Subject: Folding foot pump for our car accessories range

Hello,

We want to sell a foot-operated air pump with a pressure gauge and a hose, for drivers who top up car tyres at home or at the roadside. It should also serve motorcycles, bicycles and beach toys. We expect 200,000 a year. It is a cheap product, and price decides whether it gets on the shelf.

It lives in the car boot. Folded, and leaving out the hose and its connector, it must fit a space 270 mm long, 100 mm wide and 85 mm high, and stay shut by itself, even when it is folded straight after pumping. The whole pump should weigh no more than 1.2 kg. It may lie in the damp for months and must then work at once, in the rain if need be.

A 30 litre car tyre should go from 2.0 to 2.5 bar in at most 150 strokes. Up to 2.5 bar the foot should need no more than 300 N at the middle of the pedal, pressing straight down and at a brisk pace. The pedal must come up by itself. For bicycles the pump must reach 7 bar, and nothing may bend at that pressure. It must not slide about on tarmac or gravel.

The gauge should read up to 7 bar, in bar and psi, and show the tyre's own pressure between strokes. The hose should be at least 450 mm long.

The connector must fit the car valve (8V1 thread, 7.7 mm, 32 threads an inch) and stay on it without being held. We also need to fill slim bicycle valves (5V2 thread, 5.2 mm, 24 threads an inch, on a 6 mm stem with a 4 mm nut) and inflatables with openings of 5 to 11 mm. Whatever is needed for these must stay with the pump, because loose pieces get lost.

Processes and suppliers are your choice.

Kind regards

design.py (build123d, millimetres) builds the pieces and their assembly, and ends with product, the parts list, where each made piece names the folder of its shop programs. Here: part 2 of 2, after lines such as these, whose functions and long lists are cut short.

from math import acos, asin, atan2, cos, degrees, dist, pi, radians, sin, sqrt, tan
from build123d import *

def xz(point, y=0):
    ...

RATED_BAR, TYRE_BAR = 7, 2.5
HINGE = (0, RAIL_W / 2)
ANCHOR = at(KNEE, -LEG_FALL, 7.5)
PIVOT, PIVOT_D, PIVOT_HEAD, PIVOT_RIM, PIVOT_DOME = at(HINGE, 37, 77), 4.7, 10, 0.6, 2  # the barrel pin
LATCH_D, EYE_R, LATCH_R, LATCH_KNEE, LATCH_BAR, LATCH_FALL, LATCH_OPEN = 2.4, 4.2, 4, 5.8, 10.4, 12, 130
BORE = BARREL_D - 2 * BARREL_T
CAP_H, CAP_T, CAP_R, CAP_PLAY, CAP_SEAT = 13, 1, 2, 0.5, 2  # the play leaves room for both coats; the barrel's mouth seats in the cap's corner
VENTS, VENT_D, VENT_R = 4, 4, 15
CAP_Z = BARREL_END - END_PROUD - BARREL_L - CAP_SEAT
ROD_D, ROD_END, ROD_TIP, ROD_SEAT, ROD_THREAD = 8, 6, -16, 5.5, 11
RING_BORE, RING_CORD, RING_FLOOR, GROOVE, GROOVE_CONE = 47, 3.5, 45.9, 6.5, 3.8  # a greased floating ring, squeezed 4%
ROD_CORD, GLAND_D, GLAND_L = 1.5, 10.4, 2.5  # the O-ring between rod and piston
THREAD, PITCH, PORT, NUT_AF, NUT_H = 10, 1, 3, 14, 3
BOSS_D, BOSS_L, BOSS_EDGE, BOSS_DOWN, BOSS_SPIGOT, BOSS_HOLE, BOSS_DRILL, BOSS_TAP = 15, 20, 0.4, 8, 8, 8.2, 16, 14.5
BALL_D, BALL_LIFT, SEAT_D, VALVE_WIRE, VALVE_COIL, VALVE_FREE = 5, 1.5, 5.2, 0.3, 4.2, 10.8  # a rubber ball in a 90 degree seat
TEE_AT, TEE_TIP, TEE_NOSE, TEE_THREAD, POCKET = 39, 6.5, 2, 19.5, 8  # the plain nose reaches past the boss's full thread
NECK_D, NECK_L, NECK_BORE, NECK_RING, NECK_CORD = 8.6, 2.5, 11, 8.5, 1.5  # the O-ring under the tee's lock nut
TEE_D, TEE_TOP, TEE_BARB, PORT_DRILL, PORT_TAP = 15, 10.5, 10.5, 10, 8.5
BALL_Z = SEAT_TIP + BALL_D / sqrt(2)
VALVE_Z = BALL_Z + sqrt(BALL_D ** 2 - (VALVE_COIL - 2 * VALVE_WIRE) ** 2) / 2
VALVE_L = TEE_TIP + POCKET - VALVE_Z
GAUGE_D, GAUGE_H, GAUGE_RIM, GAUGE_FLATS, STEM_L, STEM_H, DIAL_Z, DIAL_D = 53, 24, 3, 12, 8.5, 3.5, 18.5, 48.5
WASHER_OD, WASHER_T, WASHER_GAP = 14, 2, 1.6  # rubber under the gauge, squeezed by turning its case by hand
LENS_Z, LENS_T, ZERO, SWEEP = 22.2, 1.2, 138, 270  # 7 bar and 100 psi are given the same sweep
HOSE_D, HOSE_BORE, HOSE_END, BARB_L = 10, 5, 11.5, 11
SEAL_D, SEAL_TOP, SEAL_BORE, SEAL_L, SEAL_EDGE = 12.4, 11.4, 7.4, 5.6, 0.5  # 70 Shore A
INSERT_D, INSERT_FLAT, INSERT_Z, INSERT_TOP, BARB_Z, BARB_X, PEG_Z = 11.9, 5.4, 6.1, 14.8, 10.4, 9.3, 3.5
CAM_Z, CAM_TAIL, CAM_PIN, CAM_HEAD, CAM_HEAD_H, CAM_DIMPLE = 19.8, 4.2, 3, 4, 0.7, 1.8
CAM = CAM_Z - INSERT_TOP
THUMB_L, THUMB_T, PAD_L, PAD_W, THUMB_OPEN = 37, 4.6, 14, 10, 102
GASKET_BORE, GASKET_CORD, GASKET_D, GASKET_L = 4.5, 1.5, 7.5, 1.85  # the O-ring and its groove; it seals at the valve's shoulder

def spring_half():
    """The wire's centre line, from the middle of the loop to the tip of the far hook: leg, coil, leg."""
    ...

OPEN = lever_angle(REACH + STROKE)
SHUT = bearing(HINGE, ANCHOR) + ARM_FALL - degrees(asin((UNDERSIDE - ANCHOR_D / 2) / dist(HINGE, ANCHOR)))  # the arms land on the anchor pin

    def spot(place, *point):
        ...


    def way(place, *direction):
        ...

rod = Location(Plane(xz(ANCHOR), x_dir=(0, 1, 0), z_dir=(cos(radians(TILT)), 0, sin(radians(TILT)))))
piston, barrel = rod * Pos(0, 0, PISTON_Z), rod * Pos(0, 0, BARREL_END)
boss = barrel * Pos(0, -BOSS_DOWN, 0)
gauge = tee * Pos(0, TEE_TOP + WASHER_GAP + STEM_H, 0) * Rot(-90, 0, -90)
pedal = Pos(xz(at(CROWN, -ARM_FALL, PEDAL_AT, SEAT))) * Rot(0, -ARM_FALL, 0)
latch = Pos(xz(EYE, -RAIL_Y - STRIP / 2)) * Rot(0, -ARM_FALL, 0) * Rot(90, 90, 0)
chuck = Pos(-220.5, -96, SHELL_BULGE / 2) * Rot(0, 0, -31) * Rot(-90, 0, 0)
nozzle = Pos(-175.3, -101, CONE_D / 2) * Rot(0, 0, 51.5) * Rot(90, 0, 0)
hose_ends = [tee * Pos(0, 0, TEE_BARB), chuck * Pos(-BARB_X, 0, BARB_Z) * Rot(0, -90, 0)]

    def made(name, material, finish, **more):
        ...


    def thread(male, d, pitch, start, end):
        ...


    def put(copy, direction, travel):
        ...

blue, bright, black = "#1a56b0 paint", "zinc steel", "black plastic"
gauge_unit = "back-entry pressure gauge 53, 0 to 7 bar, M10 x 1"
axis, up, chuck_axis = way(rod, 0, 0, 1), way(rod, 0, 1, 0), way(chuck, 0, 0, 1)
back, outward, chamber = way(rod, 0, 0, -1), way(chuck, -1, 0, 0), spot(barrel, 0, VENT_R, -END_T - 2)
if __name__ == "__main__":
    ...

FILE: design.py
    base_leg, _, arm_leg = spring_half()
    hose_run = [(17, 17, 31), (10, 57, 25), (-39.5, 92, 11), (-121.5, 99.5, 5), (-202, 87, 5), (-254, 53.5, 5), (-273, 3, 5), (-259.5, -47.5, 6)]
    hose_ways = [(0.3, 0.95, -0.2), (-0.55, 0.8, -0.25), (-0.95, 0.25, -0.13), (-1, -0.04, 0), (-0.95, -0.33, 0), (-0.62, -0.78, 0), (-0.06, -1, 0), (0.55, -0.83, 0.05)]

    product = {
        "name": "Foot air pump",
        "yearly": 200000,
        "pieces": {
            **made("Near rail", "structural steel S355", blue), **made("Far rail", "structural steel S355", blue),
            # The ends of the three pins between the rails are riveted bare and painted afterwards
            **made("Cross pin", "structural steel S355", blue, set=True),
            **made("Anchor pin", "bolt steel 23MnB4", blue, set=True),
            **made("Arm", "structural steel S355", blue), **made("Pedal plate", "structural steel S355", blue),
            **made("Pedal", "PP", black, set=True),
            **made("Return spring", "spring steel", blue),
            **made("Latch", "spring steel", bright, set=True),
            **made("Barrel pin", "bolt steel 23MnB4", bright, set=True),
            **made("Barrel", "mild steel S235", blue), **made("End plate", "structural steel S355", blue), **made("Sleeve", "structural steel S355", blue),
            **made("Boss", "mild steel S235", blue, threads=[thread(False, THREAD, PITCH, [0, 0, BOSS_L - NECK_L], [0, 0, BOSS_L - BOSS_TAP])]),
            **made("End cap", "steel DC01", bright, set=True), **made("Rod bush", "acetal (POM)", black, set=True),
            **made("Piston rod", "cold-heading steel C10C", bright, set=True, threads=[thread(True, ROD_END, 1, [0, 0, ROD_TIP], [0, 0, ROD_TIP + ROD_THREAD])]),
            **made("Piston", "PA6-GF30", black), **made("Piston disc", "steel DC01", bright),
            **made("Valve spring", "stainless steel 304", "stainless steel"),
            **made("Tee", "zinc", "nickel", threads=[thread(True, THREAD, PITCH, [0, 0, TEE_TIP - TEE_AT + TEE_NOSE], [0, 0, TEE_TIP - TEE_AT + TEE_THREAD]),
                                                     thread(False, THREAD, PITCH, [0, TEE_TOP, 0], [0, TEE_TOP - PORT_TAP, 0])]),
            **made("Ferrule", "steel DC01", "nickel", set=True),
            **made("Chuck shell", "zinc", "nickel"), **made("Chuck seal", "rubber NBR", "black rubber"),
            **made("Chuck insert", "zinc", "nickel"), **made("Thumb lever", "PA6-GF30", black),
            **made("Lever pin", "bolt steel 23MnB4", "nickel", set=True),
            **made("Nozzle", "PP", black), **made("Adapter", "brass C360", "brass"), **made("Tether", "PP", black),
            "Rod nut": {"bought": "ISO7040 M6"},
            "Anchor washer": {"bought": "ISO7089 M5", "finish": blue},
            "Piston ring": {"bought": f"ORING {RING_BORE}x{RING_CORD}", "material": "rubber NBR"},
            "Rod seal": {"bought": f"ORING {ROD_D}x{ROD_CORD}", "material": "rubber NBR"},
            "Tee seal": {"bought": f"ORING {NECK_RING}x{NECK_CORD}", "material": "rubber NBR"},
            "Adapter gasket": {"bought": f"ORING {GASKET_BORE}x{GASKET_CORD}", "material": "rubber NBR"},
            "Gauge washer": {"bought": f"flat rubber washer {THREAD} x {WASHER_OD} x {WASHER_T}", "material": "rubber NBR", "finish": "black rubber", "grams": 0.2},
            "Check ball": {"bought": f"ground rubber valve ball {BALL_D}, 70 Shore A", "material": "rubber NBR", "finish": "black rubber", "grams": 0.08},
            "Tee nut": {"bought": "thin panel nut M10x1, hexagon 14, 3 thick, brass", "material": "brass", "finish": "nickel", "grams": 2.5,
                        "threads": [thread(False, THREAD, PITCH, [0, 0, 0], [0, 0, NUT_H])]},
            "Gauge stem": {"bought": gauge_unit, "material": "brass", "finish": "brass", "grams": 11, "threads": [thread(True, THREAD, PITCH, [0, 0, 0], [0, 0, -STEM_L])]},
            "Gauge case": {"bought": gauge_unit, "material": "ABS", "finish": black, "grams": 40},  # with the movement in it
            "Gauge dial": {"bought": gauge_unit, "material": "aluminium", "finish": "white paint", "grams": 2.5},
            "Gauge pointer": {"bought": gauge_unit, "material": "aluminium", "finish": "#e04a30 paint", "grams": 0.2},
            "Gauge lens": {"bought": gauge_unit, "material": "PC", "finish": "clear", "grams": 2.7},
            "Hose end": {"bought": "braided air hose 5 x 10, 10 bar", "material": "rubber EPDM", "finish": "#d8261c rubber", "grams": 1},
            "Chain": {"bought": "twist link chain 1 x 8.4, 5 links", "material": "mild steel", "finish": "nickel", "grams": 0.6},
            "Key ring": {"bought": "split key ring 12, inside 9.6, wire 1.2 x 0.9, 3.2 kg", "material": "spring steel, nickel plated", "finish": "nickel", "grams": 0.51},
        },
        "bodies": {
            "base": ["Near rail-1", "Far rail-1"],
            "lever": ["Arm-1", "Arm-2", "Pedal plate-1", "Pedal-1", "Barrel pin-1"],
            "latch": ["Latch-1"],
            "piston": ["Anchor pin-1", "Anchor washer-1", "Anchor washer-2", "Piston rod-1", "Rod nut-1", "Piston-1", "Rod seal-1", "Piston disc-1"],
            "ring": ["Piston ring-1"],
            "barrel": ["Barrel-1", "End plate-1", "Sleeve-1", "Boss-1", "End cap-1", "Rod bush-1", "Valve spring-1", "Tee-1", "Tee seal-1", "Tee nut-1", "Gauge washer-1",
                       "Gauge stem-1", "Gauge case-1", "Gauge dial-1", "Gauge lens-1", "Hose end-1", "Ferrule-1"],
            "ball": ["Check ball-1"],
            "pointer": ["Gauge pointer-1"],
            "thumb lever": ["Thumb lever-1"],
            "insert": ["Chuck insert-1", "Hose end-2", "Ferrule-2"],
        },

        "joins": [
            *[[f"Cross pin-{k}", rail, "stake"] for k in (1, 2) for rail in ("Near rail-1", "Far rail-1")],
            ["Pedal plate-1", "Arm-1", "weld"], ["Pedal plate-1", "Arm-2", "weld"],  # MIG fillets from below
            ["End plate-1", "Barrel-1", "weld"], ["Boss-1", "End plate-1", "weld"],  # MIG all round, airtight, with the tube and plate on a mandrel
            ["Sleeve-1", "End plate-1", "weld"],  # MIG along both sides of the sleeve, from rim to rim
            *[["Anchor pin-1", f"Anchor washer-{k}", "stake"] for k in (1, 2)], ["Rod bush-1", "End cap-1", "stake"],
            ["Pedal-1", "Pedal plate-1", "stake"], ["Barrel pin-1", "Arm-2", "stake"], ["End cap-1", "Barrel-1", "stake"],
            ["Piston rod-1", "Piston disc-1", "stake"], ["Lever pin-1", "Chuck shell-1", "stake"],
            ["Ferrule-1", "Hose end-1", "crimp"], ["Hose end-1", "Tee-1", "press"], ["Ferrule-2", "Hose end-2", "crimp"], ["Hose end-2", "Chuck insert-1", "press"],
            ["Chain-1", "Chuck shell-1", "linked"], ["Chain-1", "Key ring-1", "linked"], ["Key ring-1", "Nozzle-1", "linked"], ["Adapter-1", "Nozzle-1", "snap"],
            ["Tether-1", "Key ring-1", "linked"], ["Tether-1", "Adapter-1", "linked"],
        ],

        "joints": [
            # The range is that with the lever down; with the lever up, the latch can also fall inward
            {"name": "latch", "type": "hinge", "on": "base", "moves": "latch", "at": spot(latch, 0, 0, 0), "axis": way(latch, 0, 0, 1), "range": [0, LATCH_OPEN],
             "slack": True, "after": {"pedal": SHUT}, "holds_by": ["Latch-1", "Arm-1"]},
            {"name": "pedal", "type": "hinge", "on": "base", "moves": "lever", "at": xz(HINGE), "axis": [0, 1, 0], "range": [SHUT, OPEN], "after": {"latch": LATCH_OPEN}},
            # Rock and stroke follow the pedal through the loop
            {"name": "rock", "type": "hinge", "on": "base", "moves": "piston", "at": xz(ANCHOR), "axis": [0, -1, 0]},
            {"name": "stroke", "type": "slide", "on": "piston", "moves": "barrel", "at": spot(piston, 0, 0, 0), "axis": axis},
            # The bore's drag moves the ring as much as the air does; the ball lifts as far as the air drives it against its spring
            {"name": "inlet", "type": "slide", "on": "piston", "moves": "ring", "at": spot(piston, 0, 0, 0), "axis": axis, "range": [0, GROOVE - RING_CORD], "holds_by": "load"},
            {"name": "valve", "type": "slide", "on": "barrel", "moves": "ball", "at": spot(boss, 0, 0, BALL_Z), "axis": axis, "range": [0, BALL_LIFT], "holds_by": "load"},
            {"name": "pointer", "type": "hinge", "on": "barrel", "moves": "pointer", "at": spot(gauge, 0, 0, DIAL_Z), "axis": way(gauge, 0, 0, -1), "range": [0, SWEEP], "holds_by": "load"},
            # Both are on the chuck's shell; shut is where the cam rests on its flat, and the lever can be forced on until it meets the ferrule
            {"name": "thumb", "type": "hinge", "on": "base", "moves": "thumb lever", "at": spot(chuck, 0, 0, CAM_Z), "axis": way(chuck, 0, 1, 0), "range": [0, THUMB_OPEN],
             "holds_by": ["Thumb lever-1", "Chuck insert-1"]},
            {"name": "grip", "type": "slide", "on": "base", "moves": "insert", "at": spot(chuck, 0, 0, BARB_Z), "axis": chuck_axis, "range": [-0.2, CAM - CAM_TAIL]},
        ],
        "loops": [{"between": ["barrel", "lever"], "at": xz(PIVOT), "axis": [0, 1, 0]}],
        "stops": [{"joint": "pedal", "at": SHUT, "between": ["Arm-1", "Anchor pin-1"]}, {"joint": "pedal", "at": OPEN, "between": ["Piston-1", "End cap-1"]}],
        "followers": [{"joint": "grip", "between": ["Chuck insert-1", "Thumb lever-1"], "toward": 1}],  # the squeezed seal pushes it back
        "springs": [{"copy": "Return spring-1", "from": ["base", list(base_leg @ 0)], "to": ["lever", list(arm_leg @ 1)]},
                    {"copy": "Valve spring-1", "from": ["ball", spot(boss, 0, 0, VALVE_Z)], "to": ["barrel", spot(boss, 0, 0, VALVE_Z + VALVE_L)]}],
        "cables": [{"d": HOSE_D, "finish": "#d8261c rubber", "through": [
            ["barrel", spot(hose_ends[0], 0, 0, HOSE_END), axis], ["barrel", hose_run[0], hose_ways[0]], *[["base", p, w] for p, w in zip(hose_run[1:], hose_ways[1:])],
            ["insert", spot(hose_ends[1], 0, 0, HOSE_END), way(hose_ends[1], 0, 0, -1)]]}],
        "spec": {"grams": 1020, "use": "outdoor",  # the hose's free length adds about 35 g
                 "loads": [{"in": "Barrel-1", "bar": RATED_BAR}, {"joint": "pedal", "newtons": 520}],  # the hardest tread at the rated pressure
                 "work": [{"drive": "pedal", "by": "foot", "out": "stroke", "travel": 70, "newtons": round(TYRE_BAR / 10 * pi * BORE ** 2 / 4)}],
                 "flows": [{"of": "air", "bar": RATED_BAR, "bore": 2, **flow} for flow in (
                     {"in": spot(rod, 0, VENT_R, CAP_Z + CAP_H), "out": chamber, "open": {"inlet": GROOVE - RING_CORD}, "shut": {"inlet": 0}},
                     {"in": chamber, "out": spot(hose_ends[0], 0, 0, 2), "open": {"valve": BALL_LIFT}, "shut": {"valve": 0}},
                     {"in": spot(hose_ends[1], 0, 0, 2), "out": spot(chuck, 0, SEAL_BORE / 3, PEG_Z)})]},
        "order": [
            {"group": "can", "steps": [{"put": ["Barrel-1"]}, put("End plate-1", axis, 20), put("Boss-1", axis, 20), put("Sleeve-1", axis, 20)]},
            {"group": "plunger", "steps": [{"put": ["Piston rod-1"]}, put("Piston-1", axis, 40), put("Piston ring-1", axis, 20), put("Rod seal-1", axis, 20),
                                           put("Piston disc-1", axis, 20)]},
            {"group": "cap", "steps": [{"put": ["End cap-1"]}, put("Rod bush-1", axis, 20)]},
            {"group": "outlet", "steps": [{"put": ["Tee-1"]}, put("Ferrule-1", axis, 20), put("Hose end-1", axis, 20), put("Tee nut-1", back, 20), put("Tee seal-1", back, 20),
                                          put("Valve spring-1", back, 20)]},  # grease keeps the spring in its pocket
            {"group": "hose tail", "steps": [{"put": ["Chuck insert-1"]}, put("Ferrule-2", outward, 20), put("Hose end-2", outward, 20)]},
            {"group": "cylinder", "steps": [{"put": ["@can"]}, put("@plunger", back, 110), put("@cap", back, 45), put("Anchor pin-1", back, 30), put("Rod nut-1", back, 15),
                                            put("Check ball-1", axis, 20), put("@outlet", axis, 20)]},
            {"group": "lever", "steps": [{"put": ["Pedal plate-1"]}, {"put": ["Arm-1", "Arm-2"], "from": way(pedal, 0, 0, -1), "travel": 30}]},
            {"group": "latched rail", "steps": [{"put": ["Near rail-1"]}, {"put": ["Latch-1"], "turn": {"at": spot(latch, 0, 0, 0), "axis": way(latch, 0, 0, 1), "angle": -81},
                                                                           "path": [[0, -12, 0], [0, 0, 30]]}]},
            {"group": "gauge", "steps": [{"put": ["Gauge stem-1", "Gauge case-1", "Gauge dial-1", "Gauge pointer-1", "Gauge lens-1"]}]},
            {"group": "chuck", "steps": [{"put": ["Chuck shell-1"]}, put("Chuck seal-1", chuck_axis, 30), put("@hose tail", chuck_axis, 30), put("Thumb lever-1", chuck_axis, 20),
                                         put("Lever pin-1", [0, 0, 1], 20)]},
            {"put": ["@lever"]}, put("@cylinder", [0, 0, -1], 80), put("Barrel pin-1", [0, -1, 0], 80), put("Return spring-1", way(pedal, -1, 0, -1), 40),
            {"put": ["@latched rail"], "turn": {"at": xz(ANCHOR), "axis": [0, 1, 0], "angle": -4.8}, "path": [[0, -30, 0]]},
            put("Cross pin-1", [0, 1, 0], 90), put("Cross pin-2", [0, 1, 0], 90), put("Far rail-1", [0, 1, 0], 20),
            put("Anchor washer-1", [0, -1, 0], 10), put("Anchor washer-2", [0, 1, 0], 10),
            put("Pedal-1", way(pedal, 0, 0, 1), 20), put("Gauge washer-1", up, 20), put("@gauge", up, 20), put("@chuck", [0, 0, 1], 30),
            {"put": ["Chain-1"], "in_place": "opened"}, put("Nozzle-1", [0, 0, 1], 20), {"put": ["Key ring-1"], "in_place": "threaded"}, put("Adapter-1", way(nozzle, -1, 0, 0), 15),
            put("Adapter gasket-1", way(nozzle, 0, 0, -1), 12), {"put": ["Tether-1"], "in_place": "threaded"},
        ],
        "show": [{"move": {"thumb": 90}, "seconds": 0.5}, {"move": {"thumb": 0}, "seconds": 0.5}, {"move": {"pedal": SHUT}, "seconds": 0.3}, {"move": {"latch": LATCH_OPEN}, "seconds": 0.5},
                 *[step for bar in (1.2, 2.4) for step in ({"move": {"pedal": OPEN, "inlet": GROOVE - RING_CORD, "valve": 0}, "seconds": 1},
                                                          {"move": {"pedal": SHUT, "inlet": 0, "valve": BALL_LIFT, "pointer": SWEEP * bar / RATED_BAR}, "seconds": 1})],
                 {"move": {"latch": 0, "valve": 0}, "seconds": 0.4}, {"move": {"pedal": 0}, "seconds": 0.2}],
    }
